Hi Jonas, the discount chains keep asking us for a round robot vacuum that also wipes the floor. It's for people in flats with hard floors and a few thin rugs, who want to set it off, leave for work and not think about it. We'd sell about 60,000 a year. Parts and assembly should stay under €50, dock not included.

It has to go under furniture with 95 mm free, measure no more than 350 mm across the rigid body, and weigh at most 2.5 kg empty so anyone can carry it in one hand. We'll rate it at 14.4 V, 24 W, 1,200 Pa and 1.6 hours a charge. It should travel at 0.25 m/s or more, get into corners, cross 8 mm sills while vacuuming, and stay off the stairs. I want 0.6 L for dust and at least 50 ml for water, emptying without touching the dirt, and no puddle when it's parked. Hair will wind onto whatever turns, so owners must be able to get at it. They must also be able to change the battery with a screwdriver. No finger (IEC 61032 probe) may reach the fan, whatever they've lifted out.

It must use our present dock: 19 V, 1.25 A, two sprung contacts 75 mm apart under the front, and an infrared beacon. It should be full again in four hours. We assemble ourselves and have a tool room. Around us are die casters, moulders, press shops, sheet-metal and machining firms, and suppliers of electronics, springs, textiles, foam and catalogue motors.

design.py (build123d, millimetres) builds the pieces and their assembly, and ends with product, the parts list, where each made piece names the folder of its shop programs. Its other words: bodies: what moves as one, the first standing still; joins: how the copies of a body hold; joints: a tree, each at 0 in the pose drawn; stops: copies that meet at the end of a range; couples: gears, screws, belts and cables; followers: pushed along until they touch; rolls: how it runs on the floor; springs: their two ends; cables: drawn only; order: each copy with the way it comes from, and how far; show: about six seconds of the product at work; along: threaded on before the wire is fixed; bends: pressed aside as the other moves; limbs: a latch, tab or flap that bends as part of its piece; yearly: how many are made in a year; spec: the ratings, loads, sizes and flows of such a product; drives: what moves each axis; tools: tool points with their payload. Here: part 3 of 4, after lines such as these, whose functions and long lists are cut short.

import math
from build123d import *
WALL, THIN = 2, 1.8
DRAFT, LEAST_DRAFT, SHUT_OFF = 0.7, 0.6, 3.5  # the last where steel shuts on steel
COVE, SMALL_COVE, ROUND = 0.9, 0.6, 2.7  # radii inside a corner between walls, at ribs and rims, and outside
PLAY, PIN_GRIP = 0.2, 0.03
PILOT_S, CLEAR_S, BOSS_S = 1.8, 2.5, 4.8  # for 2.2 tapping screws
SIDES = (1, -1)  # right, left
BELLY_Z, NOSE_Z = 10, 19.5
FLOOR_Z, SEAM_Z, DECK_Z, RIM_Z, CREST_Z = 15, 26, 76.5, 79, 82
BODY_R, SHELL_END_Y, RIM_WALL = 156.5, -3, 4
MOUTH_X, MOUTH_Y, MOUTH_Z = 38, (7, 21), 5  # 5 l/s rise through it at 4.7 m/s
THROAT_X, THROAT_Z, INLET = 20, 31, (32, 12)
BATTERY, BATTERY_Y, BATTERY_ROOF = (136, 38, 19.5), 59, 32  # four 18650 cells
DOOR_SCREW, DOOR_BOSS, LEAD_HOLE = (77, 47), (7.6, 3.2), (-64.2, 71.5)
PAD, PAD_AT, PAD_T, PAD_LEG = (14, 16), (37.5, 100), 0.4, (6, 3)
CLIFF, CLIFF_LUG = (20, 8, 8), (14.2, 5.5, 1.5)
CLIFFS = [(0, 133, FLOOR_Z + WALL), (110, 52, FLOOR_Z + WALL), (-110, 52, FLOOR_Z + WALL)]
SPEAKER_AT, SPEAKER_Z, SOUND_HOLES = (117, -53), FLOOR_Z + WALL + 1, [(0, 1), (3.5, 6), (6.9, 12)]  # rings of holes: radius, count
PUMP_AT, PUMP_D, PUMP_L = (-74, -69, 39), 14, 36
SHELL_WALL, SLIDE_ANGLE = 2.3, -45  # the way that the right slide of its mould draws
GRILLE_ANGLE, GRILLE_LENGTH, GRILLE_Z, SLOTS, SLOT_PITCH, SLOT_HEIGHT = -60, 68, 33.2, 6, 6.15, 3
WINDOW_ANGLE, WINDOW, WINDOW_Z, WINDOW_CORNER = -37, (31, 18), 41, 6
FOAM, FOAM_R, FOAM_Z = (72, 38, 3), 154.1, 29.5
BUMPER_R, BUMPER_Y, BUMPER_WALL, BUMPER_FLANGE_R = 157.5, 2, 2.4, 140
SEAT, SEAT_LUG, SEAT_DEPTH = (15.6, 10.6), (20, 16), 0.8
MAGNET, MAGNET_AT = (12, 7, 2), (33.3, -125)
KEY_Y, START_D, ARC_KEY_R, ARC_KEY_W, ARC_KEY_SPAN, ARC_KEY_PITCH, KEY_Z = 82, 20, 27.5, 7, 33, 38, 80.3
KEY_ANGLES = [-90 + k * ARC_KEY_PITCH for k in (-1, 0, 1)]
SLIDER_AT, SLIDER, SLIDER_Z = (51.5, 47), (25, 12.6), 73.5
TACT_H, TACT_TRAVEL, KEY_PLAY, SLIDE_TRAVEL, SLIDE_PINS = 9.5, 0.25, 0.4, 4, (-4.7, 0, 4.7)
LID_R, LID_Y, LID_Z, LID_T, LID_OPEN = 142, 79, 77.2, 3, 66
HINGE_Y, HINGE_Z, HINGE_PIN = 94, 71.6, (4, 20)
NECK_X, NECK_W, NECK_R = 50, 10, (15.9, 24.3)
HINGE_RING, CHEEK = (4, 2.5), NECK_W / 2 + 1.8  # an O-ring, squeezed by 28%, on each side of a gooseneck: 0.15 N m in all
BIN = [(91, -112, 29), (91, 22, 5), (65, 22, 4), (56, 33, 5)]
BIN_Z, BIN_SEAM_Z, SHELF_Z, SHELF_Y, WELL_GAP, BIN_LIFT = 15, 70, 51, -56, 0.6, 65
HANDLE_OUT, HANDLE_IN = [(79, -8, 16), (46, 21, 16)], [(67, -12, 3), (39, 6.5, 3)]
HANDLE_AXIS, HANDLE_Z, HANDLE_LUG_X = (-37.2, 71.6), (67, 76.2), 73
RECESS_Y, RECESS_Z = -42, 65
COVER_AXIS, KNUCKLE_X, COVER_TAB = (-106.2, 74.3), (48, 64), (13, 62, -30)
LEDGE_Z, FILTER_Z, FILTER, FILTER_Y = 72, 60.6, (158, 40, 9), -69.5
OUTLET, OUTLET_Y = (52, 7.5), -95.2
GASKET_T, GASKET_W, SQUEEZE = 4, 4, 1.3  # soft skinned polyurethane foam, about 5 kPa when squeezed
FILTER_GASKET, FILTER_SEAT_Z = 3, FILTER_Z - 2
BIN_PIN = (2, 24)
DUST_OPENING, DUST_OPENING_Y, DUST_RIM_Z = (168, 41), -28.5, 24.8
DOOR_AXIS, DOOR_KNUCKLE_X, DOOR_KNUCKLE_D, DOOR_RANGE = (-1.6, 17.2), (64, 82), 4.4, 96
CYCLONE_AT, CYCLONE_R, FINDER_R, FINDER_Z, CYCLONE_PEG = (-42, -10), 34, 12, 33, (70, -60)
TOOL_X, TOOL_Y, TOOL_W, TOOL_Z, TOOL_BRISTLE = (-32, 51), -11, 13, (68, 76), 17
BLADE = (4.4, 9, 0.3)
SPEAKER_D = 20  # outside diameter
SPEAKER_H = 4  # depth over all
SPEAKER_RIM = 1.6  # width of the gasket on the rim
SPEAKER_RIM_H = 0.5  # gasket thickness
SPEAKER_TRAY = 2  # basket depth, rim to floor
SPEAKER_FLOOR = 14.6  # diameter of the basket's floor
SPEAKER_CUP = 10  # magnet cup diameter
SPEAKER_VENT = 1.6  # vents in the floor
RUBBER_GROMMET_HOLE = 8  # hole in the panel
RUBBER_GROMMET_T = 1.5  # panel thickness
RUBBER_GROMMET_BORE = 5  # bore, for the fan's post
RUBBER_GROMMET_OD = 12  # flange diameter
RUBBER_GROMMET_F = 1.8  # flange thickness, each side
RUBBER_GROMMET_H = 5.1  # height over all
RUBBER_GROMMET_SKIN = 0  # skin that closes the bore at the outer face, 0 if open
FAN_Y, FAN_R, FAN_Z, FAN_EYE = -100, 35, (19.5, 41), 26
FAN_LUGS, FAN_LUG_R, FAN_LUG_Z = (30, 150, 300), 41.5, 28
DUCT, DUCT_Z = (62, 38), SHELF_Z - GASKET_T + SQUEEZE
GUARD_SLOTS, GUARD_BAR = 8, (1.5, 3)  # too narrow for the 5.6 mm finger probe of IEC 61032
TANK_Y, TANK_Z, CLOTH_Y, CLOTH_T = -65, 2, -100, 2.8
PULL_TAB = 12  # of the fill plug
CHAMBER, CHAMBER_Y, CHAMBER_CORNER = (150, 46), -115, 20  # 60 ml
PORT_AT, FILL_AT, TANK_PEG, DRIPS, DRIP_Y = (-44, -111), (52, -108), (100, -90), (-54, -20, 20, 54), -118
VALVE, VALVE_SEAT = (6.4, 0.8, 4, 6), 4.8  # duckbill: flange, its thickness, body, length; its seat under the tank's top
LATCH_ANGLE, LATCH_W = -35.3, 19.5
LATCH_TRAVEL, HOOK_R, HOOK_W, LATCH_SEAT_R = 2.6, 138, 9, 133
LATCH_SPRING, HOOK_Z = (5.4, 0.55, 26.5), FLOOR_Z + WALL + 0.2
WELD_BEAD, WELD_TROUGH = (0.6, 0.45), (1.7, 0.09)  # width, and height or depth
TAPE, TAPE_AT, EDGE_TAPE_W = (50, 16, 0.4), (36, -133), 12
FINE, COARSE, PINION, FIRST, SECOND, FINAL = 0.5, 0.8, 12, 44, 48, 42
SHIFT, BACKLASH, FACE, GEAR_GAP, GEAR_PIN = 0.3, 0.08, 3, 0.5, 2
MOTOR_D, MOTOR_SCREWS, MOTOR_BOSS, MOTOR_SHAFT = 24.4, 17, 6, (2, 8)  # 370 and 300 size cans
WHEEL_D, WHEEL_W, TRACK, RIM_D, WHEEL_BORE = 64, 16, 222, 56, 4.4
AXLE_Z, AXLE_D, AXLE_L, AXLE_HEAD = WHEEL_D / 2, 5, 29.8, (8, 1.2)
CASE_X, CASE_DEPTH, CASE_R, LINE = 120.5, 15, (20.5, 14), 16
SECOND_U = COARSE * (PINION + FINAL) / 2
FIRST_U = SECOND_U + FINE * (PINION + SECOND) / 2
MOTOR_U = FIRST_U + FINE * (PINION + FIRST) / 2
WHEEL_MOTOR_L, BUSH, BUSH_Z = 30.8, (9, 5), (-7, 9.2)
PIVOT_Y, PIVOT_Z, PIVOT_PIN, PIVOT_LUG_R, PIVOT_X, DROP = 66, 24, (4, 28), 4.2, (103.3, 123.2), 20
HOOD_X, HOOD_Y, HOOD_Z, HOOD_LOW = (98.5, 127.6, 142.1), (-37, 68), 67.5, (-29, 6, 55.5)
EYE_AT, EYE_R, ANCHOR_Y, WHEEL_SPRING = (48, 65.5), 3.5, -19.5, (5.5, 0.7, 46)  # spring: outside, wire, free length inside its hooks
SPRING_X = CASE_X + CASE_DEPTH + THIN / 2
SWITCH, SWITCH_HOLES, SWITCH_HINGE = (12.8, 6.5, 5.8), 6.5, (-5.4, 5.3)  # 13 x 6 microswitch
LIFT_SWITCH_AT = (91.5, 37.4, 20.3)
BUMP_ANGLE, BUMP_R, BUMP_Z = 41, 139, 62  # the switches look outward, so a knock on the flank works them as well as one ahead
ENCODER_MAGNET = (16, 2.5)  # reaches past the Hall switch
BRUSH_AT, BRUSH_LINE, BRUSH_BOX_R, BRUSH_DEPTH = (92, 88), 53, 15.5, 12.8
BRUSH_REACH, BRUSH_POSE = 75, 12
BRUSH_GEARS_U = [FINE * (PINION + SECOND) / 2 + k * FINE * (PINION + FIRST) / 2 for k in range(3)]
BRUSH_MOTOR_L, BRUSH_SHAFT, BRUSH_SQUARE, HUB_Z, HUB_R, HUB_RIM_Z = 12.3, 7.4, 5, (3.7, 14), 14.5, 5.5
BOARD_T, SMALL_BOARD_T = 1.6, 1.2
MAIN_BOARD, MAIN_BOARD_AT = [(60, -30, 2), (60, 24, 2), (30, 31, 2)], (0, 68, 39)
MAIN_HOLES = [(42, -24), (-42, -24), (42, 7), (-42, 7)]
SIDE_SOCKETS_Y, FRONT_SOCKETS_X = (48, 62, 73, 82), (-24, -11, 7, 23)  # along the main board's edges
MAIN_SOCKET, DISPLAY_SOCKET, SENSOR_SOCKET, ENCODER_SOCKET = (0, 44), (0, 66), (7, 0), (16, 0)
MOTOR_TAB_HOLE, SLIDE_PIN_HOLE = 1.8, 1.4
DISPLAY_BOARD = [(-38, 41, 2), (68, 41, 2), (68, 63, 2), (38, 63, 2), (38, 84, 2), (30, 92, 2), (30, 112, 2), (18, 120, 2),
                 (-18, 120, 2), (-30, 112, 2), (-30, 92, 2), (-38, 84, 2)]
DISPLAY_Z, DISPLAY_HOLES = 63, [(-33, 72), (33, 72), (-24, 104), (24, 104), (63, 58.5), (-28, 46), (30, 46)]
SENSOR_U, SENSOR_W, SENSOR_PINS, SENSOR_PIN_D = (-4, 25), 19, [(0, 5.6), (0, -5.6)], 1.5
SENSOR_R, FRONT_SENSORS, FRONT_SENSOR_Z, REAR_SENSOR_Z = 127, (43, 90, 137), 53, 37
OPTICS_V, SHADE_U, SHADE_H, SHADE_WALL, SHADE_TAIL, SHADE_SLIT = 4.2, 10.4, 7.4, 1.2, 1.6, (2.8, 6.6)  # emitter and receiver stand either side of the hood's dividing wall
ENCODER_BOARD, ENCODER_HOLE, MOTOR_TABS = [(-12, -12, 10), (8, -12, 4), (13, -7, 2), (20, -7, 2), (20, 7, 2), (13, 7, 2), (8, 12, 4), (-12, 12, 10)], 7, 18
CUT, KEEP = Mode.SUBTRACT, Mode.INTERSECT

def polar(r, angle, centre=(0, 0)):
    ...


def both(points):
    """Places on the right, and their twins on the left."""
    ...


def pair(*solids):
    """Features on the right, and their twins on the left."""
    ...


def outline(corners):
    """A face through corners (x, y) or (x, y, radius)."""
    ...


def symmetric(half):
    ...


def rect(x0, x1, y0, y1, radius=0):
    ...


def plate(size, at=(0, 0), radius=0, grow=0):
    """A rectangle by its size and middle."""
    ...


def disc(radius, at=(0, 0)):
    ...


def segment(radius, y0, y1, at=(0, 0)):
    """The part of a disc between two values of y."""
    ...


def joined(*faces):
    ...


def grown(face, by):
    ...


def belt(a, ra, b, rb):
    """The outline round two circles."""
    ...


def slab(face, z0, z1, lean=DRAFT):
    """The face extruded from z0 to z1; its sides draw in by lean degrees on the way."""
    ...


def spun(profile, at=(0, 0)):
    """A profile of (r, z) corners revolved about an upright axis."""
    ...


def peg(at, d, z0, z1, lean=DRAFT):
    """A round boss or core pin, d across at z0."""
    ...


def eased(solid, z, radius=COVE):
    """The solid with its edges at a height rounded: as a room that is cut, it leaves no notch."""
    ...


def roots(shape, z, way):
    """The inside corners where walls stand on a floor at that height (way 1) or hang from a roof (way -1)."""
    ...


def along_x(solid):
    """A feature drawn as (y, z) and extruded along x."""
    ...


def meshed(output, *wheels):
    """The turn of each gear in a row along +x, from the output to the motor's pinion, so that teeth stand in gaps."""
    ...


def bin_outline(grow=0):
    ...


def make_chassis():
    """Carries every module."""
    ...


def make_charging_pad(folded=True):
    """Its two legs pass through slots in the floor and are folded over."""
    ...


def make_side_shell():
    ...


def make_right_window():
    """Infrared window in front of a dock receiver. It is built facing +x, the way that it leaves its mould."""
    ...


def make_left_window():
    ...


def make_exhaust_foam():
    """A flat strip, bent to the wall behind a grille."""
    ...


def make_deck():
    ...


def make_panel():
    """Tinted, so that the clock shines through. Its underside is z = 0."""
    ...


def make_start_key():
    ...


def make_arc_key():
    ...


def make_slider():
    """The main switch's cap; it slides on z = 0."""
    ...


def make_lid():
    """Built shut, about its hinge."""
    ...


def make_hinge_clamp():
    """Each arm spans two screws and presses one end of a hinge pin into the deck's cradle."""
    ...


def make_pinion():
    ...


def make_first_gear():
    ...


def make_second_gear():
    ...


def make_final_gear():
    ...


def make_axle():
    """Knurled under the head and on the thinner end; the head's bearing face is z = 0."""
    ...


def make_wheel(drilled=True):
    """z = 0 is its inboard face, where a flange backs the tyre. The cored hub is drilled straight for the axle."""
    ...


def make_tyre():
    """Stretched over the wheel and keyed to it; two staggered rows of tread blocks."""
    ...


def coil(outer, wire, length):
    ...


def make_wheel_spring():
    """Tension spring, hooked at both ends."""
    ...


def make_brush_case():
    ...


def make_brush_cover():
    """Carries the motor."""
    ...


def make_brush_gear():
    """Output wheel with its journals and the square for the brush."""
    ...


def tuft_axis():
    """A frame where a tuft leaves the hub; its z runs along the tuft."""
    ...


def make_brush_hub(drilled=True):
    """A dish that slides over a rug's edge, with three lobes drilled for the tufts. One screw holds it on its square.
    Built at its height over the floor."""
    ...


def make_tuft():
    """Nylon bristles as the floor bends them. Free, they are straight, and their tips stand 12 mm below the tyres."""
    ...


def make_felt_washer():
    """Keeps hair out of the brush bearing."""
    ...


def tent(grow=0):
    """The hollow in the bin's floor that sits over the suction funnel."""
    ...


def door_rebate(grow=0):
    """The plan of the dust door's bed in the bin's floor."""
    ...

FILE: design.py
def make_cyclone():
    """Shuts the dust chamber above, trapped between bin and bin top. Its hood leads the inlet round a drum, dust leaves by a gap over the door,
    air by the middle tube.."""
    under, floor, top_y = SHELF_Z + THIN, BIN_Z + THIN + 0.1, CYCLONE_AT[1] + CYCLONE_R + 3
    way = lambda grow: joined(disc(CYCLONE_R + grow, CYCLONE_AT), rect(CYCLONE_AT[0] - 8, INLET[0] / 2 + 1 + grow, MOUTH_Y[0] - 0.5 - grow, top_y - 2.5 + grow, 3))
    with BuildPart() as cyclone:
        add(slab(way(1.9), under, floor))
        add([slab(way(0), under, floor, -DRAFT), tent(THIN + 0.1), slab(plate((20, 26), polar(CYCLONE_R, -25, CYCLONE_AT)), floor, floor + 14),
             slab(door_rebate(THIN + COVE), floor, DUST_RIM_Z + 0.3)], mode=CUT)
        narrow = BIN[0][0] - THIN - COVE - 0.4  # on the shelf, between its fillets
        plan = joined(rect(-100, 100, SHELF_Y + THIN + COVE, 50), rect(-narrow, narrow, CYCLONE_PEG[1] - 4, 0))
        add(slab((bin_outline(-THIN - 0.4) & plan).face(), under, under + 1.6, 0))
        add([peg(CYCLONE_AT, 2 * FINDER_R + 3.6, under, FINDER_Z), *(slab(plate((12, 1.6), at), under + 1.6, RECESS_Z - THIN) for at in both([(55, -30), (25, 12)]))])
        fillet(roots(cyclone.part, under, -1), COVE)
        add([peg(CYCLONE_AT, 2 * FINDER_R, FINDER_Z, under + 1.6, -LEAST_DRAFT), *(peg(at, 3, under, under + 1.6, 0) for at in both([CYCLONE_PEG]))], mode=CUT)
    return cyclone.part


def gasket(inner, radius):
    with BuildPart() as ring:
        with BuildSketch():
            add(plate(inner, radius=radius + GASKET_W, grow=GASKET_W))
            add(plate(inner, radius=radius), mode=CUT)
        extrude(amount=GASKET_T)
    return ring.part


def make_cover_gasket():
    with BuildPart() as ring:
        with BuildSketch():
            for grow, mode in ((GASKET_W, Mode.ADD), (0, CUT)):
                x, rear, front = FILTER[0] / 2 + 1.5 + grow, OUTLET_Y - OUTLET[1] / 2 - 0.2 - grow, FILTER_Y + FILTER[1] / 2 + 0.5 + grow
                add(outline(symmetric([(x, rear, 10 + grow), (x, front, 1 + grow)])), mode=mode)
        extrude(amount=GASKET_T)
    return ring.part


def make_filter_gasket():
    with BuildPart() as ring:
        with BuildSketch():
            add(plate(FILTER[:2], radius=1))
            add(plate(FILTER[:2], radius=1, grow=-FILTER_GASKET), mode=CUT)
        extrude(amount=FILTER_GASKET)
    return ring.part


def make_door_gasket():
    return gasket(DUST_OPENING, 4)


def make_inlet_gasket():
    return gasket(INLET, 2)


def make_outlet_gasket():
    return gasket(OUTLET, 2)


def tool_mouth():
    """The bed of the bristles."""
    return slab(plate((10, 8.4), (TOOL_X[0] + 3.5, 0)), TOOL_Z[1] - THIN, TOOL_Z[0], -SHUT_OFF)


def make_cleaning_tool():
    """A hollow grip with a comb at one end, bristles at the other and a slot for cutting hair."""
    (x0, x1), (low, high), half = TOOL_X, TOOL_Z, TOOL_W / 2
    flank = [(x0, half, 1.5), (x0 + 18, half, 30), (x0 + 34, half + 1, 60), (x1 - 28, half, 30), (x1, half - 0.5, 1.5)]
    grip = outline([*flank, *((x, -y, r) for x, y, r in reversed(flank))])
    with BuildPart() as tool:
        add(slab(grip, low, high, 1))
        fillet(tool.edges().group_by(Axis.Z)[-1], 0.7)
        add([eased(slab(rect(x0 + 2, x1 - 21, THIN - half, half - THIN, 1), low, high - THIN, 1), high - THIN, SMALL_COVE), tool_mouth(),
             *(slab(rect(x1 - 18, x1 + 1, side * 2 - 0.75, side * 2 + 0.75, 0.6), low, high, -1) for side in SIDES),
             slab(plate((4, 7), (x0 + 12, 0), 1), high - THIN, high, 0)], mode=CUT)
    return tool.part


def make_tool_bristles():
    x0, (low, high) = TOOL_X[0], TOOL_Z
    with BuildPart() as bristles:
        add(slab(rect(x0, x0 + 8, -4.1, 4.1), low + 1, high - THIN, 0))
        add([along_x(peg((y, z), 1.7, x0, x0 - TOOL_BRISTLE, -0.5)) for y in (-3.15, -1.05, 1.05, 3.15) for z in (low + 2.3, low + 4.8)])
    return bristles.part


def make_tool_blade():
    """It lies under the tool's slot, with its bevelled edge toward +x."""
    width, length, thick = BLADE
    with BuildPart() as blade:
        with BuildSketch(Plane.XZ):
            add(outline([(0, 0), (width, 0), (width - 1.2, thick), (0, thick)]))
        extrude(amount=length / 2, both=True)
    return blade.part


def make_fan_duct():
    """Joins the bin's outlet to the fan's eye."""
    high, (bar, deep) = DUCT_Z - FAN_Z[1], GUARD_BAR
    with BuildPart() as duct:
        add(slab(plate(DUCT, radius=14), 0, high, 1))
        add([eased(slab(plate(DUCT, radius=12, grow=-WALL), 0, high - 1.5, 1), high - 1.5), slab(plate(OUTLET, (0, OUTLET_Y - FAN_Y), 2), high - 1.5, high, 0)], mode=CUT)
        with Locations((0, OUTLET_Y - FAN_Y)), GridLocations((OUTLET[0] + bar) / GUARD_SLOTS, 0, GUARD_SLOTS - 1, 1):
            add(slab(plate((bar, OUTLET[1] + 2)), high, high - deep))
    return duct.part


# Tank, built as it sits under the body

def tank_outline(grow=0):
    with BuildSketch() as sketch:
        add(segment(BODY_R + grow, -200, TANK_Y + grow))
        fillet([v for v in sketch.vertices() if v.Y > TANK_Y - 10], 3 + grow if grow > -2 else 1)
    return sketch.face()


def at_latches(*solids):
    return pair(*(Rot(0, 0, LATCH_ANGLE) * solid for solid in solids))


def chamber_outline(grow=0):
    return plate(CHAMBER, (0, CHAMBER_Y), CHAMBER_CORNER + grow, grow)


def latch_mouth():
    """Where a latch's guide opens into the room of its button."""
    notch = BODY_R - THIN - LATCH_TRAVEL
    return slab(plate((2.4, HOOK_W + 2 * PLAY), (notch, 0)), FLOOR_Z - THIN, TANK_Z + THIN, -SHUT_OFF)


def make_tank_top():
    low, under, notch = TANK_Z + THIN, FLOOR_Z - THIN, BODY_R - THIN - LATCH_TRAVEL
    half, channel, valve = LATCH_W / 2 + 0.3, HOOK_W / 2 + PLAY, FLOOR_Z - VALVE_SEAT
    with BuildPart() as tank:
        add(slab(tank_outline(), low, FLOOR_Z))
        fillet(tank.edges().group_by(Axis.Z)[-1], 0.8)
        add(slab(tank_outline(-THIN), low, under), mode=CUT)
        # Wall of the water chamber, stiffening ribs, guides of the latches, and the wells of plug and port
        add([slab((chamber_outline(THIN) - chamber_outline()).face(), under, low), *pair(slab(rect(50, 51.6, CHAMBER_Y + CHAMBER[1] / 2 + 0.8, TANK_Y - 1), under, low)),
             slab(rect(-0.8, 0.8, CHAMBER_Y + CHAMBER[1] / 2 + 0.8, TANK_Y - 1), under, low)])
        add(at_latches(slab(rect(notch - THIN, BODY_R, -half - THIN, half + THIN), under, low) & slab(disc(BODY_R - 1), low, under, 0),
                       slab(rect(LATCH_SEAT_R - THIN, notch - 1, -channel - THIN, channel + THIN), under, low)))
        fillet(roots(tank.part, under, -1), COVE)
        add([*(peg(at, 17, under, under - WALL, 0) for at in (PORT_AT, FILL_AT)),
             peg(PORT_AT, 12.6, under - WALL, valve - 1.5), *(peg(at, 6, FLOOR_Z, FLOOR_Z + 4, 2) for at in both([TANK_PEG]))])
        add([*(spun([(0, z), (4.5, z), (4.5, FLOOR_Z - WALL), (6.7, FLOOR_Z - WALL), (6.7, FLOOR_Z), (0, FLOOR_Z)], at)
               for at, z in ((PORT_AT, valve), (FILL_AT, under - WALL))),
             peg(PORT_AT, VALVE[2] + PLAY, valve - 1.5, valve, 0),
             *(peg(at, 3, under, FLOOR_Z + 2.5, 2) for at in both([TANK_PEG]))], mode=CUT)
        nail = belt(FILL_AT, 3.6, (FILL_AT[0] - PULL_TAB - 4, FILL_AT[1]), 4)  # bed of the plug's tab, with room for a fingernail
        add(slab((grown(nail, THIN) - disc(7.5, FILL_AT)).face(), under, under - WALL, 0))
        add(slab(nail, FLOOR_Z, FLOOR_Z - WALL, 0), mode=CUT)
        # Rooms of the latches
        add(at_latches(slab(rect(notch, BODY_R + 2, -half, half), low, FLOOR_Z, -DRAFT), latch_mouth(),
                       slab(rect(LATCH_SEAT_R, notch, -channel, channel), low, under, LEAST_DRAFT),
                       slab(rect(HOOK_R - LATCH_TRAVEL - 0.4, HOOK_R + 2.2, -channel + 0.1, channel - 0.1), under, FLOOR_Z, 0)), mode=CUT)
    return tank.part


def edge_tape_outline(grow=0):
    """Along the cloth's whole leading edge."""
    return segment(BODY_R - 1.8 + grow, CLOTH_Y - 0.5 - EDGE_TAPE_W - grow, CLOTH_Y - 0.5 + grow)


def weld_strip(line, width, z0, z1, lean):
    """A bead or a trough along a wall; line(grow) is the outline that it follows."""
    return slab(line(width / 2), z0, z1, lean) - slab(line(-width / 2), z0, z1, -lean)


def make_tank_bottom():
    """An energy director stands under the chamber's wall and another under the outer wall, each in a trough that its melt fills
    in the ultrasonic weld."""
    top = TANK_Z + THIN
    with BuildPart() as bottom:
        add(slab(tank_outline(), TANK_Z, top, 0))
        add(slab((chamber_outline(-PLAY) - chamber_outline(-1.4)).face(), top, top + 1.2, 0))  # locates the weld
        walls, foot = (lambda grow: chamber_outline(THIN / 2 + grow), lambda grow: tank_outline(grow - 1.2)), top - WELD_TROUGH[1]
        add([weld_strip(wall, WELD_TROUGH[0], top, foot, 0) for wall in walls], mode=CUT)
        add([weld_strip(wall, WELD_BEAD[0], foot, foot + WELD_BEAD[1], 30) for wall in walls])
        beds = [edge_tape_outline(PLAY), *(plate(TAPE[:2], at, 1, PLAY) for at in both([TAPE_AT]))]
        add([*at_latches(slab(rect(BODY_R - THIN - LATCH_TRAVEL, BODY_R + 2, -LATCH_W / 2 - 0.3, LATCH_W / 2 + 0.3), TANK_Z, top + 1, 0)),
             *(peg((x, DRIP_Y), 1, TANK_Z, top, 0) for x in DRIPS), *(slab(bed, TANK_Z, TANK_Z + 2 * TAPE[2], 0) for bed in beds)], mode=CUT)
    return bottom.part


def make_edge_tape():
    with BuildPart() as tape:
        with BuildSketch():
            add(edge_tape_outline())
        extrude(amount=TAPE[2])
    return tape.part


def make_tank_latch():
    """A ribbed button on a channel that holds its spring, with a hook that reaches through the chassis; x points outward from the body's middle."""
    low, high, back, catch = TANK_Z + THIN + 0.1, FLOOR_Z - THIN - 0.1, BODY_R - THIN, HOOK_Z
    middle, half = (TANK_Z + FLOOR_Z) / 2 - 0.1, HOOK_W / 2 - 0.1
    with BuildPart() as latch:
        add(along_x(slab(plate((LATCH_W, FLOOR_Z - TANK_Z - 0.4), (0, middle), 0.8), back, BODY_R + 0.2, 0)))
        add([along_x(slab(plate((1.6, 7), (y, middle), 0.7), BODY_R + 0.2, BODY_R - 0.3, 10)) for y in (-5.2, 0, 5.2)], mode=CUT)
        channel = outline(symmetric([(half - 1.5, high - 1.7, COVE), (half - 1.5, low), (half, low), (half, high)]))
        add(along_x(slab(channel, back, HOOK_R, LEAST_DRAFT)))
        # The hook leads in at 60 degrees, and the chamfer under its tip draws the tank home
        hook = outline([(HOOK_R, high - 1), (HOOK_R + 2.2, high - 1), (HOOK_R + 2.2, catch), (HOOK_R + 3.3, catch), (HOOK_R + 4.2, catch + 0.4),
                        (HOOK_R + 4.2, catch + 0.8), (HOOK_R + 1.8, catch + 5), (HOOK_R, catch + 5)])
        add(Plane.XZ * slab(hook, 0.2 - half, half - 0.2, 0))
    return latch.part


def make_latch_spring():
    return coil(*LATCH_SPRING[:2], BODY_R - THIN - LATCH_SEAT_R)


def plug(bore, depth):
    """A soft stopper for a well of the tank; z = 0 is the tank's top."""
    with BuildPart() as stopper:
        add(spun([(0, -depth), (4.2, -depth), (4.75, 1 - depth), (4.75, -WALL), (6.5, -WALL), (6.5, -0.1), (0, -0.1)]))
        add(peg((0, 0), bore, -depth, 0, 0) if bore else peg((0, 0), 5.5, -depth, -WALL, 2), mode=CUT)
    return stopper.part


def make_fill_plug():
    """With a tab to pull it by."""
    with BuildPart() as stopper:
        add([plug(0, 5), slab(belt((0, 0), 2.6, (-PULL_TAB, 0), 3), -0.1, -1.1, 0)])
    return stopper.part


def make_port_seal():
    """Grips the air nipple of the chassis, and presses the valve's flange on its seat."""
    return plug(3.8, VALVE_SEAT - VALVE[1] + 0.05)


def make_port_valve():
    """A duckbill that lets the pump's air in and no water out."""
    flange, thick, body, length = VALVE
    bill = lambda wall: Plane.XZ * slab(outline(symmetric([(0.45 - wall, thick - length + wall), (body / 2 + 0.1 - wall, -1.8), (body / 2 + 0.1 - wall, thick)])),
                                        -4, 4, 0)
    with BuildPart() as valve:
        add([peg((0, 0), flange, 0, thick, 0), (peg((0, 0), body, 0, thick - length, 0) & bill(0)).solid()])
        add((peg((0, 0), body - 0.8, thick, thick - length, 0) & bill(0.4)).solid(), mode=CUT)
    return valve.part


def make_cloth():
    """Thicker than the room under the tank, so that its pile presses on the floor."""
    with BuildPart() as cloth:
        with BuildSketch() as sketch:
            add(segment(BODY_R + 0.3, -200, CLOTH_Y))
            fillet([v for v in sketch.vertices() if v.Y > CLOTH_Y - 1], 3)
        extrude(amount=CLOTH_T)
    return cloth.part


# Circuit boards, bare

def board(corners, thickness, holes):
    with BuildPart() as bare:
        with BuildSketch():
            add(outline(corners))
            for at, d in holes:
                with Locations(at):
                    Circle(d / 2, mode=CUT)
        extrude(amount=thickness)
    return bare.part


def make_main_board():
    return board(symmetric(MAIN_BOARD), BOARD_T, [(at, 2.7) for at in MAIN_HOLES])


def make_display_board():
    pins = [((SLIDER_AT[0] + x, SLIDER_AT[1]), SLIDE_PIN_HOLE) for x in SLIDE_PINS]
    return board(DISPLAY_BOARD, BOARD_T, [*((at, 2.7) for at in DISPLAY_HOLES), *pins])


def make_sensor_board():
    (rear, front), v = SENSOR_U, SENSOR_W / 2
    corners = [(rear, -v, 1), (front, -v, 1), (front, v, 1), (rear, v, 1)]
    return board(corners, SMALL_BOARD_T, [((0, 0), 2.7), *((at, SENSOR_PIN_D + 0.1) for at in SENSOR_PINS)])


def make_encoder_board():
    return board(ENCODER_BOARD, SMALL_BOARD_T, [((0, 0), ENCODER_HOLE), *(((0, side * MOTOR_TABS / 2), MOTOR_TAB_HOLE) for side in SIDES)])


def shade_slits():
    """In the front wall of a sensor hood's two chambers."""
    front = SENSOR_U[1]
    return [slab(rect(front - 2, front + 1, *sorted(side * edge for edge in SHADE_SLIT)), SHADE_H - 1, 0, -SHUT_OFF) for side in SIDES]


def make_sensor_hood():
    """Black, with a chamber and a slit each for emitter and receiver, so that neither sees the spot of the window that the other does.
    Its tail lies on the board's two pins, under the board's screw; z = 0 lies on the board."""
    (rear, front), v = SENSOR_U, SENSOR_W / 2
    with BuildPart() as hood:
        add([slab(rect(rear, SHADE_U + 2, -v, v, 1), 0, SHADE_TAIL), slab(rect(SHADE_U, front, -v, v, 1), 0, SHADE_H + SHADE_WALL)])
        add([slab(rect(rear + 1, SHADE_U + 1, *sorted((side * (v - 1.4), side * (v - 0.1)))), SHADE_TAIL, 4) for side in SIDES])
        plans = [rect(SHADE_U + SHADE_WALL, front - SHADE_WALL, *sorted((side * 0.7, side * (v - SHADE_WALL))), 0.8) for side in SIDES]
        chambers = [eased(slab(plan, 0, SHADE_H), SHADE_H, SMALL_COVE) for plan in plans]
        add([*chambers, *shade_slits(), slab(rect(3.6, SHADE_U, -6, 6, 0.6), 0, SHADE_TAIL, -DRAFT), peg((0, 0), CLEAR_S, 0, SHADE_TAIL, 0),
             *(peg(at, SENSOR_PIN_D + 0.1, 0, SHADE_TAIL, 0) for at in SENSOR_PINS)], mode=CUT)
    return hood.part


# Bought parts, drawn simply

def screw(d, length, head, high, point):
    with BuildPart() as part:
        add(spun([(0, -length), (d / 2 - 0.4 * point, -length), (d / 2, point - length), (d / 2, 0), (head / 2, 0), (head / 2, high, high / 2), (0, high)]))
        add([slab(plate(size), high, high / 2, 0) for size in ((head / 2, head / 8), (head / 8, head / 2))], mode=CUT)
    return part.part


def dowel(d, length):
    with BuildPart() as pin:
        Cylinder(d / 2, length, align=(Align.CENTER, Align.CENTER, Align.MIN))
        chamfer(pin.edges().filter_by(GeomType.CIRCLE), 0.2)
    return pin.part


def ring(outer, bore, high):
    return coil(outer, (outer - bore) / 2, high)


def o_ring(bore, cord):
    with BuildPart() as part:
        Torus((bore + cord) / 2, cord / 2)
    return part.part


def block(size, radius=0):
    with BuildPart() as part:
        add(slab(plate(size[:2], radius=radius), 0, size[2], 0))
    return part.part


def motor(length, thread, bore):
    """A brushed motor's can: its face is z = 0, its two terminals stand behind."""
    with BuildPart() as can:
        add(spun([(0, -length), (MOTOR_D / 2, -length), (MOTOR_D / 2, 0, 0.8), (MOTOR_BOSS / 2, 0), (MOTOR_BOSS / 2, 1.2), (0, 1.2)]))
        add([peg((0, 0), MOTOR_BOSS, -length, -length - 1.2, 0), *(slab(plate((1.5, 0.4), (0, side * MOTOR_TABS / 2)), -length, -length - 2.5, 0) for side in SIDES)])
        add([peg((0, 0), MOTOR_SHAFT[0] + 0.06, 2, -bore, 0), *(peg((side * MOTOR_SCREWS / 2, 0), thread, 0, -3.5, 0) for side in SIDES)], mode=CUT)
    return can.part


def motor_shaft(back):
    with BuildPart() as shaft:
        add(peg((0, 0), MOTOR_SHAFT[0], -back, MOTOR_SHAFT[1], 0))
    return shaft.part


def make_fan():
    """The scroll of a brushless blower, with its eye on top and three forked lugs."""
    low, high = FAN_Z
    scroll = lambda grow, mouth: joined(disc(FAN_R + grow), rect(-FAN_R - grow + 0.5, -10 + grow, mouth, -2))
    with BuildPart() as fan:
        add(slab(scroll(0, -40), low, high, 0))
        add([slab(scroll(-1.6, -41), low + 7, high - 1.5, 0), peg((0, 0), FAN_EYE, high, high - 2, 0), peg((0, 0), 3.06, low + 7, low + 1, 0)], mode=CUT)
        for angle in FAN_LUGS:
            fork = rect(FAN_R - 1.4, FAN_LUG_R + 4, -7, 7, 0.8) - belt((FAN_LUG_R, 0), RUBBER_GROMMET_HOLE / 2, (FAN_LUG_R + 6, 0), RUBBER_GROMMET_HOLE / 2 - 0.1)
            add(Rot(0, 0, angle) * slab(fork.face(), FAN_LUG_Z, FAN_LUG_Z + RUBBER_GROMMET_T, 0))
    return fan.part


def make_impeller():
    low, high = FAN_Z[0] + 7.2, FAN_Z[1] - 2
    with BuildPart() as impeller:
        add(spun([(0, FAN_Z[0] + 1.1), (1.5, FAN_Z[0] + 1.1), (1.5, low), (28, low), (28, low + 1.2), (7, low + 1.2), (3, low + 6), (0, low + 6)]))
        with PolarLocations(0, 9):
            add(slab(outline([(12, 0), (19, -7), (22, -16), (23, -15.5), (20, -6.4), (12.7, 0.8)]), low + 1.2, high, 0))
    return impeller.part


def make_rubber_grommet_grommet():
    with BuildPart() as grommet:
        with Locations((0, 0, RUBBER_GROMMET_F / 2), (0, 0, -RUBBER_GROMMET_T - RUBBER_GROMMET_F / 2)):
            Cylinder(RUBBER_GROMMET_OD / 2, RUBBER_GROMMET_F)
        fillet(grommet.edges(), 0.4 * RUBBER_GROMMET_F)
        with Locations((0, 0, -RUBBER_GROMMET_T / 2)):
            Cylinder(RUBBER_GROMMET_HOLE / 2, RUBBER_GROMMET_T)  # the groove that the panel sits in
        with Locations((0, 0, RUBBER_GROMMET_F - RUBBER_GROMMET_SKIN)):
            Cylinder(RUBBER_GROMMET_BORE / 2, RUBBER_GROMMET_H - RUBBER_GROMMET_SKIN, align=(Align.CENTER, Align.CENTER, Align.MAX), mode=Mode.SUBTRACT)
        rims = grommet.edges().filter_by(GeomType.CIRCLE).filter_by(lambda e: abs(e.radius - RUBBER_GROMMET_BORE / 2) < 0.01).sort_by(Axis.Z)
        fillet(rims[:1] if RUBBER_GROMMET_SKIN else rims, 0.2 * RUBBER_GROMMET_F)
    return grommet.part


def make_battery():
    """Four cells in a sleeve. Their socket stands on top, so that the pack is unplugged below the door."""
    with BuildPart() as pack:
        add([block(BATTERY, 3), slab(plate((6, 10), (LEAD_HOLE[0], LEAD_HOLE[1] - BATTERY_Y)), BATTERY[2], BATTERY[2] + 6, 0)])
    return pack.part


def make_pump():
    """A small diaphragm air pump along z, with its outlet at the top."""
    with BuildPart() as pump:
        add(spun([(0, -PUMP_L / 2), (PUMP_D / 2, -PUMP_L / 2, 1), (PUMP_D / 2, PUMP_L / 2, 1), (1.6, PUMP_L / 2), (1.6, PUMP_L / 2 + 5), (0, PUMP_L / 2 + 5)]))
        add([slab(plate((0.4, 1.5), (side * 4, 0)), -PUMP_L / 2, -PUMP_L / 2 - 2.5, 0) for side in SIDES])
    return pump.part


def make_speaker_basket():
    a, b, g = SPEAKER_D / 2 - SPEAKER_RIM - 0.8, SPEAKER_FLOOR / 2, -SPEAKER_RIM_H
    with BuildPart() as basket:
        with BuildSketch(Plane.XZ):  # 0.5 mm sheet, pressed to a tray with a flat rim
            with BuildLine():
                Polyline((0, -SPEAKER_TRAY), (b, -SPEAKER_TRAY), (a, g), (SPEAKER_D / 2, g), (SPEAKER_D / 2, g - 0.5), (a + 0.5, g - 0.5), (b + 0.4, -SPEAKER_TRAY - 0.5), (0, -SPEAKER_TRAY - 0.5), close=True)
            make_face()
        revolve(axis=Axis.Z)
        with PolarLocations((SPEAKER_CUP + SPEAKER_FLOOR) / 4, 6):
            Cylinder(SPEAKER_VENT / 2, 100, mode=Mode.SUBTRACT)
        with Locations((0, 0, -SPEAKER_H)):
            Cylinder(SPEAKER_CUP / 2, SPEAKER_H - SPEAKER_TRAY, align=(Align.CENTER, Align.CENTER, Align.MIN))  # the magnet in its cup
        fillet(basket.edges().group_by(Axis.Z)[0], 0.5)
    return basket.part


def make_speaker_cone():
    a, g, c = SPEAKER_D / 2 - SPEAKER_RIM, -SPEAKER_RIM_H, SPEAKER_CUP * 0.36
    roll, low = 0.07 * SPEAKER_D, -SPEAKER_TRAY + 0.6
    with BuildPart() as cone:
        with BuildSketch(Plane.XZ):  # rim, roll, cone and dome: one curve drawn twice, 0.25 mm apart
            with BuildLine():
                for up in (0, 0.25):
                    Line((a - 0.02, g + up), (a - 0.8, g + up))
                    ThreePointArc((a - 0.8, g + up), (a - 0.8 - roll / 2, g + up + 0.1 * roll), (a - 0.8 - roll, g + up))
                    Line((a - 0.8 - roll, g + up), (c, low + up))
                    ThreePointArc((c, low + up), (c / 2, low + up + 0.19 * c), (0, low + up + 0.25 * c))
                Line((a - 0.02, g), (a - 0.02, g + 0.25))
                Line((0, low + 0.25 * c), (0, low + 0.25 * c + 0.25))
            make_face()
        revolve(axis=Axis.Z)
    return cone.part


def make_speaker_gasket():
    with BuildPart() as gasket:
        Cylinder(SPEAKER_D / 2, SPEAKER_RIM_H, align=(Align.CENTER, Align.CENTER, Align.MAX))
        Cylinder(SPEAKER_D / 2 - SPEAKER_RIM, SPEAKER_RIM_H, align=(Align.CENTER, Align.CENTER, Align.MAX), mode=Mode.SUBTRACT)
    return gasket.part

def make_speaker_terminals():
    wide = (SPEAKER_FLOOR - SPEAKER_CUP) / 2 - 0.6
    with BuildPart() as terminals:
        with Locations((0, -(SPEAKER_FLOOR + SPEAKER_CUP) / 4, -SPEAKER_TRAY - 0.5)):
            Box(SPEAKER_CUP * 0.38, wide, 0.6, align=(Align.CENTER, Align.CENTER, Align.MAX))
        with Locations((-SPEAKER_CUP * 0.1, -(SPEAKER_FLOOR + SPEAKER_CUP) / 4, -SPEAKER_TRAY - 1.1), (SPEAKER_CUP * 0.1, -(SPEAKER_FLOOR + SPEAKER_CUP) / 4, -SPEAKER_TRAY - 1.1)):
            Cylinder(min(wide, SPEAKER_CUP * 0.2) * 0.4, 0.2, align=(Align.CENTER, Align.CENTER, Align.MAX))  # solder
    return terminals.part


def make_cliff_sensor():
    """An infrared pair in a black case with a screw lug; it looks down."""
    with BuildPart() as sensor:
        x, z, thick = CLIFF_LUG
        add([block(CLIFF), slab(belt((0, 0), 3, (x, 0), 2.6), z, z + thick, 0)])
        add([*(peg((side * 4.5, 0), 4.4, 0, 2, 0) for side in SIDES), peg((x, 0), CLEAR_S, z, z + thick, 0)], mode=CUT)
    return sensor.part


def make_filter():
    """Pleated media in a frame."""
    pleats, depth = 13, FILTER[1] - 4
    wave = [(depth * (k / (2 * pleats) - 0.5), 0.5 if k % 2 else FILTER[2] - 1.3) for k in range(2 * pleats + 1)]
    with BuildPart() as element:
        add(slab((plate(FILTER[:2], radius=1) - plate(FILTER[:2], grow=-2.2)).face(), 0, FILTER[2], 0))
        add(along_x(slab(outline([*wave, *((y, z + 1) for y, z in reversed(wave))]), 1 - FILTER[0] / 2, FILTER[0] / 2 - 1, 0)))
    return element.part


def make_microswitch():
    """It lies on a broad side; the origin is between its mounting holes, the lever at +y."""
    length, height, thick = SWITCH
    with BuildPart() as case:
        add([slab(rect(-length / 2, length / 2, -1.5, height - 1.5), 0, thick, 0), *(slab(rect(x - 0.25, x + 0.25, -5, -1.5), 2.3, 3.5, 0) for x in (-5.08, 0, 5.08))])
        add([*(peg((side * SWITCH_HOLES / 2, 0), 2.1, 0, thick, 0) for side in SIDES), peg(SWITCH_HINGE, 1.3, 1.2, thick - 1.2, 0),
             slab(rect(-2.75, -0.25, 2.2, 5), 2.05, 3.75, 0)], mode=CUT)
    return case.part


def make_switch_lever():
    with BuildPart() as lever:
        add([peg(SWITCH_HINGE, 1.2, 1.3, SWITCH[2] - 1.3, 0), Pos(*SWITCH_HINGE) * Rot(0, 0, 12.5) * slab(rect(0, 10.8, -0.15, 0.15), 1.3, SWITCH[2] - 1.3, 0),
             slab(rect(-2.2, -0.8, 4, 6.1), 2.2, 3.6, 0)])
    return lever.part


def make_tact_switch():
    with BuildPart() as body:
        add([block((6, 6, 3.5)), *(slab(plate((9, 0.7), (0, side * 2.25)), 0, 0.3, 0) for side in SIDES)])
        add(peg((0, 0), 3.6, 3.5, 2.7 - TACT_TRAVEL, 0), mode=CUT)
    return body.part


def make_tact_button():
    with BuildPart() as button:
        add(peg((0, 0), 3.5, 2.7, TACT_H, 0))
    return button.part


def make_slide_switch():
    with BuildPart() as body:
        add([block((12.7, 6.9, 8)), *(slab(plate((1.2, 0.4), (x, 0)), 0, -3.2, 0) for x in SLIDE_PINS)])
        add(slab(plate((4 + SLIDE_TRAVEL, 3.1)), 8, 7, 0), mode=CUT)
    return body.part


def make_slide_lever():
    """Drawn in the middle of its body."""
    with BuildPart() as lever:
        add(slab(plate((4, 3)), 7.05, SLIDER_Z - DISPLAY_Z, 0))
    return lever.part


# Places

def arm(side):
    """A wheel module's frame: on the axle, at the gear case's inboard face."""
    return Location(Plane((side * CASE_X, 0, AXLE_Z), x_dir=(0, 1, 0), z_dir=(side, 0, 0)))


def in_arm(side, u, w, turn=0, v=0):
    """A place on the line of the gears."""
    return arm(side) * Rot(0, 0, side * LINE) * Pos(u, v, w) * Rot(0, 0, side * turn)


def in_box(side, u, z, turn=0, v=0):
    """A place in a brush gearbox."""
    return Pos(side * BRUSH_AT[0], BRUSH_AT[1], NOSE_Z + WALL) * Rot(0, 0, 90 + side * BRUSH_LINE) * Pos(u, v, z) * Rot(0, 0, turn)


def at_brush(side, arm_number=0):
    return Pos(side * BRUSH_AT[0], BRUSH_AT[1]) * Rot(0, 0, 90 - side * (90 - BRUSH_POSE) + 120 * arm_number)


def at_latch(side):
    return Rot(0, 0, 90 - side * (90 - LATCH_ANGLE))


def at_lift_switch(side):
    x, y, z = LIFT_SWITCH_AT
    return Location(Plane((side * x - SWITCH[2] / 2, y, z), x_dir=(0, 1, 0), z_dir=(1, 0, 0)))


def at_bump_switch(side):
    x, y = polar(BUMP_R, BUMP_ANGLE)
    return Pos(side * x, y, BUMP_Z + SWITCH[2] / 2) * Rot(0, 0, side * (BUMP_ANGLE - 90)) * Rot(0, 90 - side * 90, 0) * Pos(0, 0, -SWITCH[2] / 2)


def at_front_sensor(angle):
    return Rot(0, 0, angle) * Pos(SENSOR_R, 0, FRONT_SENSOR_Z) * UNDER


def at_rear_sensor(side):
    return Rot(0, 0, 90 - side * (90 - WINDOW_ANGLE)) * Pos(SENSOR_R, 0, REAR_SENSOR_Z)


def at_encoder(side):
    return in_arm(side, MOTOR_U, -WHEEL_MOTOR_L, 90) * UNDER


def lying(x, y, z, way=1):
    """The place of a round part whose z runs along x."""
    return Pos(x, y, z) * Rot(0, way * 90, 0)


UNDER = Rot(180, 0, 0)
LID = Pos(0, HINGE_Y, HINGE_Z) * Rot(-LID_OPEN, 0, 0)
BUMPER = Pos(0, BUMPER_Y)
SPEAKER = Pos(*SPEAKER_AT, SPEAKER_Z) * UNDER
PLANES = [WALL + GEAR_GAP + k * (FACE + GEAR_GAP) for k in range(3)]  # of the wheel's gears, from the motor outward
WHEEL_TURNS = meshed(0, FINAL, SECOND, FIRST)
BRUSH_TURNS = {side: meshed(side * (BRUSH_POSE - 90 - BRUSH_LINE), SECOND, FIRST, FIRST) for side in SIDES}
BRUSH_TOP = BRUSH_DEPTH + WALL


# The product's lists

def copies(name, *numbers):
    return [f"{name}-{n}" for n in numbers]


def span(name, first, last):
    return copies(name, *range(first, last + 1))


def made(name, material, finish, **more):
    return {name: {"folder": name.lower().replace(" ", "_"), "material": material, "finish": finish, **more}}


def unit(bought, material, finish, grams, **more):
    return {"bought": bought, "material": material, "finish": finish, "grams": grams, **more}


def face_threads(d, pitch, depth):
    return [{"male": False, "d": d, "pitch": pitch, "from": [side * MOTOR_SCREWS / 2, 0, 0], "to": [side * MOTOR_SCREWS / 2, 0, -depth]} for side in SIDES]


def spot(place, *point):
    return [round(v, 3) for v in (place * Pos(*point)).position]


def way(place, *direction):
    return [round(v, 4) for v in (place * Pos(*direction)).position - place.position]


def hinge(name, on, at, axis, **more):
    return {"name": name, "type": "hinge", "on": on, "moves": name, "at": list(at), "axis": list(axis), **more}


def slide(name, on, at, axis, travel, **more):
    return {"name": name, "type": "slide", "on": on, "moves": name, "at": list(at), "axis": list(axis), "range": [0, travel], **more}


def put(names, direction=None, travel=40, **more):
    step = {"put": [names] if isinstance(names, str) else names, **more}
    return {**step, "from": list(direction), "travel": travel} if direction else step


def group(name, *steps):
    return {"group": name, "steps": list(steps)}


def course(points, body):
    """The body, place and heading of each point of a cable; the first and last point are given with their direction."""
    places = [Vector(points[0][0]), *map(Vector, points[1:-1]), Vector(points[-1][0])]
    middle = [(b - a).normalized() + (c - b).normalized() for a, b, c in zip(places, places[1:], places[2:])]
    headings = [heading.normalized() for heading in (Vector(points[0][1]), *middle, Vector(points[-1][1]))]
    return list(zip(["frame"] * (len(points) - 1) + [body], places, headings))


def cable(d, finish, stations):
    return {"d": d, "finish": finish, "through": [[body, [round(v, 2) for v in at], [round(v, 3) for v in heading]] for body, at, heading in stations]}


def core(d, colour, *points):
    return [cable(d, f"{colour} plastic", course(points, "frame"))]


def lead(d, colour, *points, body="frame", pins=None, poles=None):
    """A coloured and a black core side by side. They part by pins at the plug and by poles at the far end: the way from the middle to a terminal."""
    stations, offsets = course(points, body), []
    for _, _, heading in stations:
        across = heading.cross(Vector(UP))
        offsets.append(across.normalized() * d / 2 if across.length > 0.3 else offsets[-1] if offsets else Vector(d / 2, 0, 0))
    for end, apart in ((0, pins), (-1, poles)):
        if apart:
            offsets[end] = Vector(apart) * math.copysign(1, Vector(apart).dot(offsets[end]))
    return [cable(d, f"{shade} plastic", [(on, at + offset * side, heading) for (on, at, heading), offset in zip(stations, offsets)])
            for side, shade in zip(SIDES, (colour, "black"))]


UP, DOWN, AHEAD, BEHIND, RIGHT, LEFT = (0, 0, 1), (0, 0, -1), (0, 1, 0), (0, -1, 0), (1, 0, 0), (-1, 0, 0)
HANDS = [(1, 1, "right"), (-1, 2, "left")]  # side, number of its copies, name
BLACK, MATT, WHITE, CLEAR_ABS, SMOKED, INFRARED = "#0c0e12 plastic", "#14191f plastic", "#ececf1 plastic", "clear", "#4a4a58 plastic", "#05060c plastic"
PLUG_Z, EDGE_X, EDGE_Y = MAIN_BOARD_AT[2] + BOARD_T + 2.5, MAIN_BOARD[0][0], MAIN_BOARD_AT[1] + MAIN_BOARD[2][1]


def wheel_module(side, n, hand):
    """Bodies, joints and assembly of one swing arm with its wheel."""
    out, inward, axis = (side, 0, 0), (-side, 0, 0), LEFT
    case, cover, arm_name = f"{hand.title()} gear case-1", f"{hand.title()} gear cover-1", f"{hand} arm"
    bushes, pins = copies("Bush", 2 * n - 1, 2 * n), copies("Wheel gear pin", 2 * n - 1, 2 * n)
    motor_screws, case_screws = copies("Wheel motor screw", 2 * n - 1, 2 * n), span("Case screw", 3 * n - 2, 3 * n)
    train = [(f"{hand} wheel", 0, f"Final gear-{n}", FINAL), (f"{hand} second gear", SECOND_U, f"Second gear-{n}", SECOND),
             (f"{hand} first gear", FIRST_U, f"First gear-{n}", FIRST), (f"{hand} wheel rotor", MOTOR_U, f"Pinion-{n}", PINION)]
    return {
        "bodies": {arm_name: [case, cover, f"Wheel motor-{n}", f"Encoder board-{n}", *bushes, *pins, *motor_screws, *case_screws],
                   train[0][0]: [f"{name}-{n}" for name in ("Final gear", "Axle", "Wheel", "Tyre")], train[1][0]: [train[1][2]], train[2][0]: [train[2][2]],
                   train[3][0]: [f"{name}-{n}" for name in ("Wheel motor shaft", "Pinion", "Encoder magnet")], f"{hand} lift switch": [f"Switch lever-{n}"]},
        "joins": [*([name, case, "press"] for name in bushes + pins), [f"Encoder board-{n}", f"Wheel motor-{n}", "solder"], [f"Final gear-{n}", f"Axle-{n}", "press"],
                  [f"Wheel-{n}", f"Axle-{n}", "press"], [f"Pinion-{n}", f"Wheel motor shaft-{n}", "press"], [f"Encoder magnet-{n}", f"Wheel motor shaft-{n}", "press"],
                  [f"Tyre-{n}", f"Wheel-{n}", "press"],  # stretched on by hand and driven by six keys
                  [f"Microswitch-{n}", "Chassis-1", "glue"],  # sits in a pocket under a dab of hot-melt
                  *([name, f"Wheel motor-{n}", "glue"] for name in motor_screws)],  # screwed in with a locking patch on the thread
        "joints": [hinge(arm_name, "frame", (side * CASE_X, PIVOT_Y, PIVOT_Z), RIGHT, range=[0, DROP], lifted=True),
                   *(hinge(name, arm_name, spot(in_arm(side, u, 0)), axis) for name, u, _, _ in train),
                   hinge(f"{hand} lift switch", "frame", spot(at_lift_switch(side), *SWITCH_HINGE, SWITCH[2] / 2), LEFT, range=[0, 10.5])],
        "stops": [{"joint": arm_name, "at": 0, "between": [cover, f"{hand.title()} hood-1"]}, {"joint": arm_name, "at": DROP, "between": [case, "Chassis-1"]}],
        "couples": [{"follows": b[0], "drive": a[0], "ratio": -a[3] / PINION, "between": [b[2], a[2]]} for a, b in zip(train, train[1:])],
        "followers": [{"joint": f"{hand} lift switch", "between": [f"Switch lever-{n}", f"Wheel motor-{n}"], "toward": -1}],
        "springs": [{"copy": f"Wheel spring-{n}", "from": ["frame", [side * SPRING_X, ANCHOR_Y, EYE_AT[1]]],
                     "to": [arm_name, [side * SPRING_X, EYE_AT[0] - EYE_R, EYE_AT[1]]]}],
        "drives": [{"joint": train[0][0], "by": [f"Wheel motor-{n}", f"Wheel motor shaft-{n}"], "rated": 0.12, "peak": 0.5, "speed": 540}],
        "order": [group(f"{hand} wheel motor", put([f"Wheel motor-{n}", f"Wheel motor shaft-{n}"]), put(f"Pinion-{n}", out, 12),
                        put(f"Encoder board-{n}", inward, 12), put(f"Encoder magnet-{n}", inward, 12)),
                  group(f"{hand} axle", put(f"Final gear-{n}"), put(f"Axle-{n}", out)), group(f"{hand} tyred wheel", put(f"Wheel-{n}"), put(f"Tyre-{n}", out, 20)),
                  group(arm_name, put(case), put(bushes[0], inward, 20), put(bushes[1], out, 20), put(pins, out, 20), put(f"@{hand} wheel motor", inward, 30),
                        put(motor_screws, out, 25),
                        put(f"First gear-{n}", out, 20), put(f"Second gear-{n}", out, 20), put(f"@{hand} axle", out), put(cover, out, 15), put(case_screws, out, 15),
                        put(f"@{hand} tyred wheel", inward, 50), put(f"Pivot pin-{n}", inward)),
                  put([f"Microswitch-{n}", f"Switch lever-{n}"], UP, 30), put(f"@{arm_name}", UP, 80), put(f"{hand.title()} hood-1", UP, 60),
                  put(span("Module screw", 3 * n - 2, 3 * n), UP, 60), put(f"Wheel spring-{n}", UP, 20)]}


def brush_module(side, n, hand):
    """Bodies, joints and assembly of one side brush with its gearbox."""
    pins, tufts, motor_screws = copies("Brush gear pin", 2 * n - 1, 2 * n), span("Tuft", 3 * n - 2, 3 * n), copies("Brush motor screw", 2 * n - 1, 2 * n)
    train = [(f"{hand} brush", 0, f"Brush gear-{n}", SECOND), (f"{hand} brush lower gear", BRUSH_GEARS_U[0], f"First gear-{n + 2}", FIRST),
             (f"{hand} brush upper gear", BRUSH_GEARS_U[1], f"First gear-{n + 4}", FIRST), (f"{hand} brush rotor", BRUSH_GEARS_U[2], f"Pinion-{n + 2}", PINION)]
    return {
        "bodies": {train[0][0]: [f"Brush gear-{n}", f"Brush hub-{n}", f"Hub screw-{n}", f"Felt washer-{n}", *tufts], train[1][0]: [train[1][2]], train[2][0]: [train[2][2]],
                   train[3][0]: [f"Brush motor shaft-{n}", train[3][2]]},
        "joins": [*([name, f"Brush case-{n}", "press"] for name in pins), *([name, f"Brush hub-{n}", "glue"] for name in tufts),
                   [train[3][2], f"Brush motor shaft-{n}", "press"],
                  *([name, f"Brush motor-{n}", "glue"] for name in motor_screws)],  # screwed in with a locking patch on the thread
        "joints": [hinge(name, "frame", spot(in_box(side, u, 0)), (0, 0, side)) for name, u, _, _ in train],
        "couples": [{"follows": b[0], "drive": a[0], "ratio": -a[3] / PINION, "between": [b[2], a[2]]} for a, b in zip(train, train[1:])],
        "drives": [{"joint": train[0][0], "by": [f"Brush motor-{n}", f"Brush motor shaft-{n}"], "rated": 0.025, "peak": 0.12, "speed": 840}],
        "order": [group(f"{hand} brush motor", put([f"Brush motor-{n}", f"Brush motor shaft-{n}"]), put(train[3][2], DOWN, 12), put(f"Brush cover-{n}", DOWN, 15),
                        put(motor_screws, DOWN, 12)),
                  group(f"{hand} brush drive", put(f"Brush case-{n}"), put(pins, UP, 20), *(put(gear, UP, 30) for _, _, gear, _ in train[:3]),
                        put(f"@{hand} brush motor", UP, 20)),
                  put(f"@{hand} brush drive", UP, 60), put(copies("Brush box screw", 2 * n - 1, 2 * n), UP), put(f"Felt washer-{n}", DOWN, 20),
                  group(f"{hand} brush", put(f"Brush hub-{n}"), *(put(name, way(at_brush(side, k) * tuft_axis(), 0, 0, 1), 15) for k, name in enumerate(tufts)))]}


def gathered(key):
    parts = [module(*hand)[key] for module in (wheel_module, brush_module) for hand in HANDS if key in module(*hand)]
    return {name: body for part in parts for name, body in part.items()} if key == "bodies" else [item for part in parts for item in part]


def side_leads(side, n, hand):
    """The leads that leave the main board on one side."""
    socket = lambda k: ((side * EDGE_X, SIDE_SOCKETS_Y[k], PLUG_Z), (side, 0, 0))
    front = lambda k: ((FRONT_SOCKETS_X[k], EDGE_Y, PLUG_Z), AHEAD)
    at = lambda x, y, z: (side * x, y, z)
    past_wheel = lambda z: [at(77, 33, z), at(87, 28.5, z), at(94.5, 25, z), *(at(HOOD_X[0] - 1.1, y, z) for y in (17, 5, -20, -34))]
    brush_tabs, switch = in_box(side, BRUSH_GEARS_U[2], BRUSH_TOP + BRUSH_MOTOR_L + 2.5), at_bump_switch(side)
    return [
        *lead(1.2, "yellow", socket(0), at(67, 49, 47), at(69, 49, 55), at(74, 46, 61), (spot(at_encoder(side), *ENCODER_SOCKET, 7), (side, 0, 0)), body=f"{hand} arm"),
        *lead(1, "white", socket(0), at(72, 42, 35), at(78, 30, 22), at(86, 25, 17.5), (at(91.5, 32.3, 16.5), AHEAD)),
        *lead(1, "red", socket(3), at(72, 86, 47), at(77, 95, 55), at(72, 103, 58.5), (spot(brush_tabs), DOWN), poles=way(brush_tabs, MOTOR_TABS / 2, 0, 0)),
        *lead(1, "orange", front(1), at(14, 106, 50), at(26, 98, 54), at(36, 70, 54), at(62, 56, 52), at(73, 54, 35), at(85, 57, 26), at(94, 57, 24.6),
              (at(CLIFFS[1][0] - CLIFF[0] / 2, 55.3, 24.5), (side, -0.3, 0))),
        *core(1.2, "red" if side > 0 else "black", front(0),
              *([(-22, 107, 42), (-12, 113, 39.5), (10, 114, 39), (26, 107, 36)] if side > 0 else [(-26, 107, 41), (-34, 106, 34)]),
              at(PAD_AT[0] - 4, 97, 27), (at(PAD_AT[0], PAD_AT[1] - PAD[1] / 2 + 1.5, BELLY_Z + WALL + PAD_T), DOWN)),
        *lead(1, "blue", front(3), (22, 106, 48), at(14, 101, 57.5), at(12, 86, 58.5), at(21, 77, 58.5), at(32, 83, 58), at(37, 100, 58), at(48, 108, 61),
              at(68, 108, 63), at(84, 101, 58), at(94, 94.5, 57), (spot(switch, -2.5, -4.5, SWITCH[2] / 2), UP), poles=way(switch, 2.5, 0, 0)),
        *lead(1, "green", front(2), (7, 106, 47), at(9, 103, 51), at(14, 90, 50.5), at(24, 84, 51), at(34, 90, 52), at(38, 104, 54.5), at(52, 107, 55), at(66, 96, 52),
              at(78, 88, 42), at(91, 87, 39), (spot(at_front_sensor(FRONT_SENSORS[1 - side]), *SENSOR_SOCKET, 7), UP)),
        *lead(1, "green", front(2), at(12, 105, 52), at(26, 94, 57), at(38, 62, 57), at(64, 38, 59), *past_wheel(63.6), at(99, -56, 62),
              (spot(at_rear_sensor(side), *SENSOR_SOCKET, 7), DOWN)),
        *([*lead(1.2, "red", socket(1), at(71, 56, 47), at(74, 42, 56), *past_wheel(61.3), at(97, -56, 50), at(91, -69, 39), at(60, -92, 28),
                 ((FAN_R, FAN_Y, FAN_Z[0] + 4), LEFT)),
           *lead(1, "white", socket(2), at(70, 68, 48), at(75, 50, 57), *past_wheel(62.5), at(104, -46, 54),
                 (spot(SPEAKER, 0, -(SPEAKER_FLOOR + SPEAKER_CUP) / 4, -SPEAKER_TRAY - 1.3), DOWN), poles=(1, 0, 0))] if side > 0 else
          [*lead(1.8, "red", (at(EDGE_X - 5.8, SIDE_SOCKETS_Y[1], PLUG_Z + 6), UP), at(56, 61, 60), at(62, 62, 68), at(69, 71, 70), at(71, 81, 64), at(68, 81, 54),
                 ((*LEAD_HOLE, BELLY_Z + WALL + 0.4 + BATTERY[2] + 6), DOWN), pins=(0, 3.96, 0), poles=(0, 2.5, 0)),
           *lead(1, "red", socket(2), at(70, 68, 48), at(75, 50, 57), *past_wheel(61.3), at(101, -49, 53), at(103, -62, 41),
                 ((PUMP_AT[0] - PUMP_L / 2 - 2.5, *PUMP_AT[1:]), RIGHT), poles=(0, 0, 4))])]


if __name__ == "__main__":
    tapping, small, short = screw(2.9, 9.5, 5.5, 2.4, 2.3), screw(2.2, 9.5, 4.2, 1.8, 1.8), screw(2.2, 6.5, 4.2, 1.8, 1.8)
    long, slim, m3, m2 = screw(2.9, 13, 5.5, 2.4, 2.3), screw(2, 10, 3.8, 1.66, 1.6), screw(3, 5, 5.6, 2.4, 0.4), screw(2, 4, 4, 1.6, 0.3)
    pinion, first_gear, second_gear, final_gear, brush_gear = make_pinion(), make_first_gear(), make_second_gear(), make_final_gear(), make_brush_gear()
    wheel, tyre, axle, wheel_spring, bush = make_wheel(), make_tyre(), make_axle(), make_wheel_spring(), ring(BUSH[0], AXLE_D, BUSH[1])
    wheel_motor, wheel_shaft = motor(WHEEL_MOTOR_L, 3, WHEEL_MOTOR_L + 2), motor_shaft(WHEEL_MOTOR_L + 6)
    brush_motor, brush_shaft = motor(BRUSH_MOTOR_L, 2, BRUSH_MOTOR_L), motor_shaft(BRUSH_MOTOR_L - 0.1)
    brush_case, brush_cover, hub, tuft, felt = make_brush_case(), make_brush_cover(), make_brush_hub(), make_tuft(), make_felt_washer()
    encoder, sensor, cliff = make_encoder_board(), make_sensor_board(), make_cliff_sensor()
    encoder_magnet = ring(ENCODER_MAGNET[0], MOTOR_SHAFT[0] - 0.04, ENCODER_MAGNET[1])
    switch, lever, tact, button, arc_key = make_microswitch(), make_switch_lever(), make_tact_switch(), make_tact_button(), make_arc_key()
    foam, pad, clamp, magnet, tape = make_exhaust_foam(), make_charging_pad(), make_hinge_clamp(), block(MAGNET), block(TAPE, 1)
    latch, latch_spring, mount, washer = make_tank_latch(), make_latch_spring(), make_rubber_grommet_grommet(), ring(7, 3.2, 0.5)
    hinge_ring, outlet_gasket, sensor_hood, edge_tape = o_ring(*HINGE_RING), make_outlet_gasket(), make_sensor_hood(), make_edge_tape()
    sensors = [*map(at_front_sensor, FRONT_SENSORS), *map(at_rear_sensor, SIDES)]
    wheel_pin, brush_pin, pivot_pin, hinge_pin, bin_pin = dowel(GEAR_PIN, 16), dowel(GEAR_PIN, 14), dowel(*PIVOT_PIN), dowel(*HINGE_PIN), dowel(*BIN_PIN)
    bin_hinges = [(HANDLE_IN[0][0] - 0.2, HANDLE_AXIS), (KNUCKLE_X[0] + 5.5, COVER_AXIS), (DOOR_KNUCKLE_X[0] + 2, DOOR_AXIS)]
    wheel_w = TRACK / 2 - WHEEL_W / 2 - CASE_X
    assembly = Compound(children=[
        Pos() * make_chassis(),  # Chassis-1
        Pos() * make_side_shell(),  # Side shell-1
        Rot(0, 0, SLIDE_ANGLE) * make_right_window(),  # Right window-1
        Rot(0, 0, -180 - SLIDE_ANGLE) * make_left_window(),  # Left window-1
        *[Pos(0, 0, FOAM_Z) * Rot(0, 0, angle - math.degrees(FOAM[0] / FOAM_R) / 2) * foam for angle in (GRILLE_ANGLE, -180 - GRILLE_ANGLE)],  # Exhaust foam
        Pos() * make_deck(),  # Deck-1
        Pos(0, 0, DECK_Z) * make_panel(),  # Panel-1
        Pos(0, KEY_Y, DECK_Z) * make_start_key(),  # Start key-1
        *[Pos(0, KEY_Y, DECK_Z) * Rot(0, 0, angle) * arc_key for angle in KEY_ANGLES],  # Arc key
        Pos(SLIDER_AT[0] - SLIDE_TRAVEL / 2, SLIDER_AT[1], SLIDER_Z) * make_slider(),  # Slider-1
        LID * make_lid(),  # Lid-1
        *[LID * Pos(x, y - HINGE_Y, DECK_Z - SEAT_DEPTH - HINGE_Z) * magnet for x, y in both([MAGNET_AT])],  # Magnet
        *[Pos(*at, DECK_Z - WALL - MAGNET[2]) * magnet for at in both([MAGNET_AT])],  # Magnet
        *[lying(side * NECK_X - HINGE_PIN[1] / 2, HINGE_Y, HINGE_Z) * hinge_pin for side in SIDES],  # Hinge pin
        *[lying(side * NECK_X + flank * (NECK_W / 2 + CHEEK) / 2, HINGE_Y, HINGE_Z) * hinge_ring for side in SIDES for flank in SIDES],  # Hinge ring
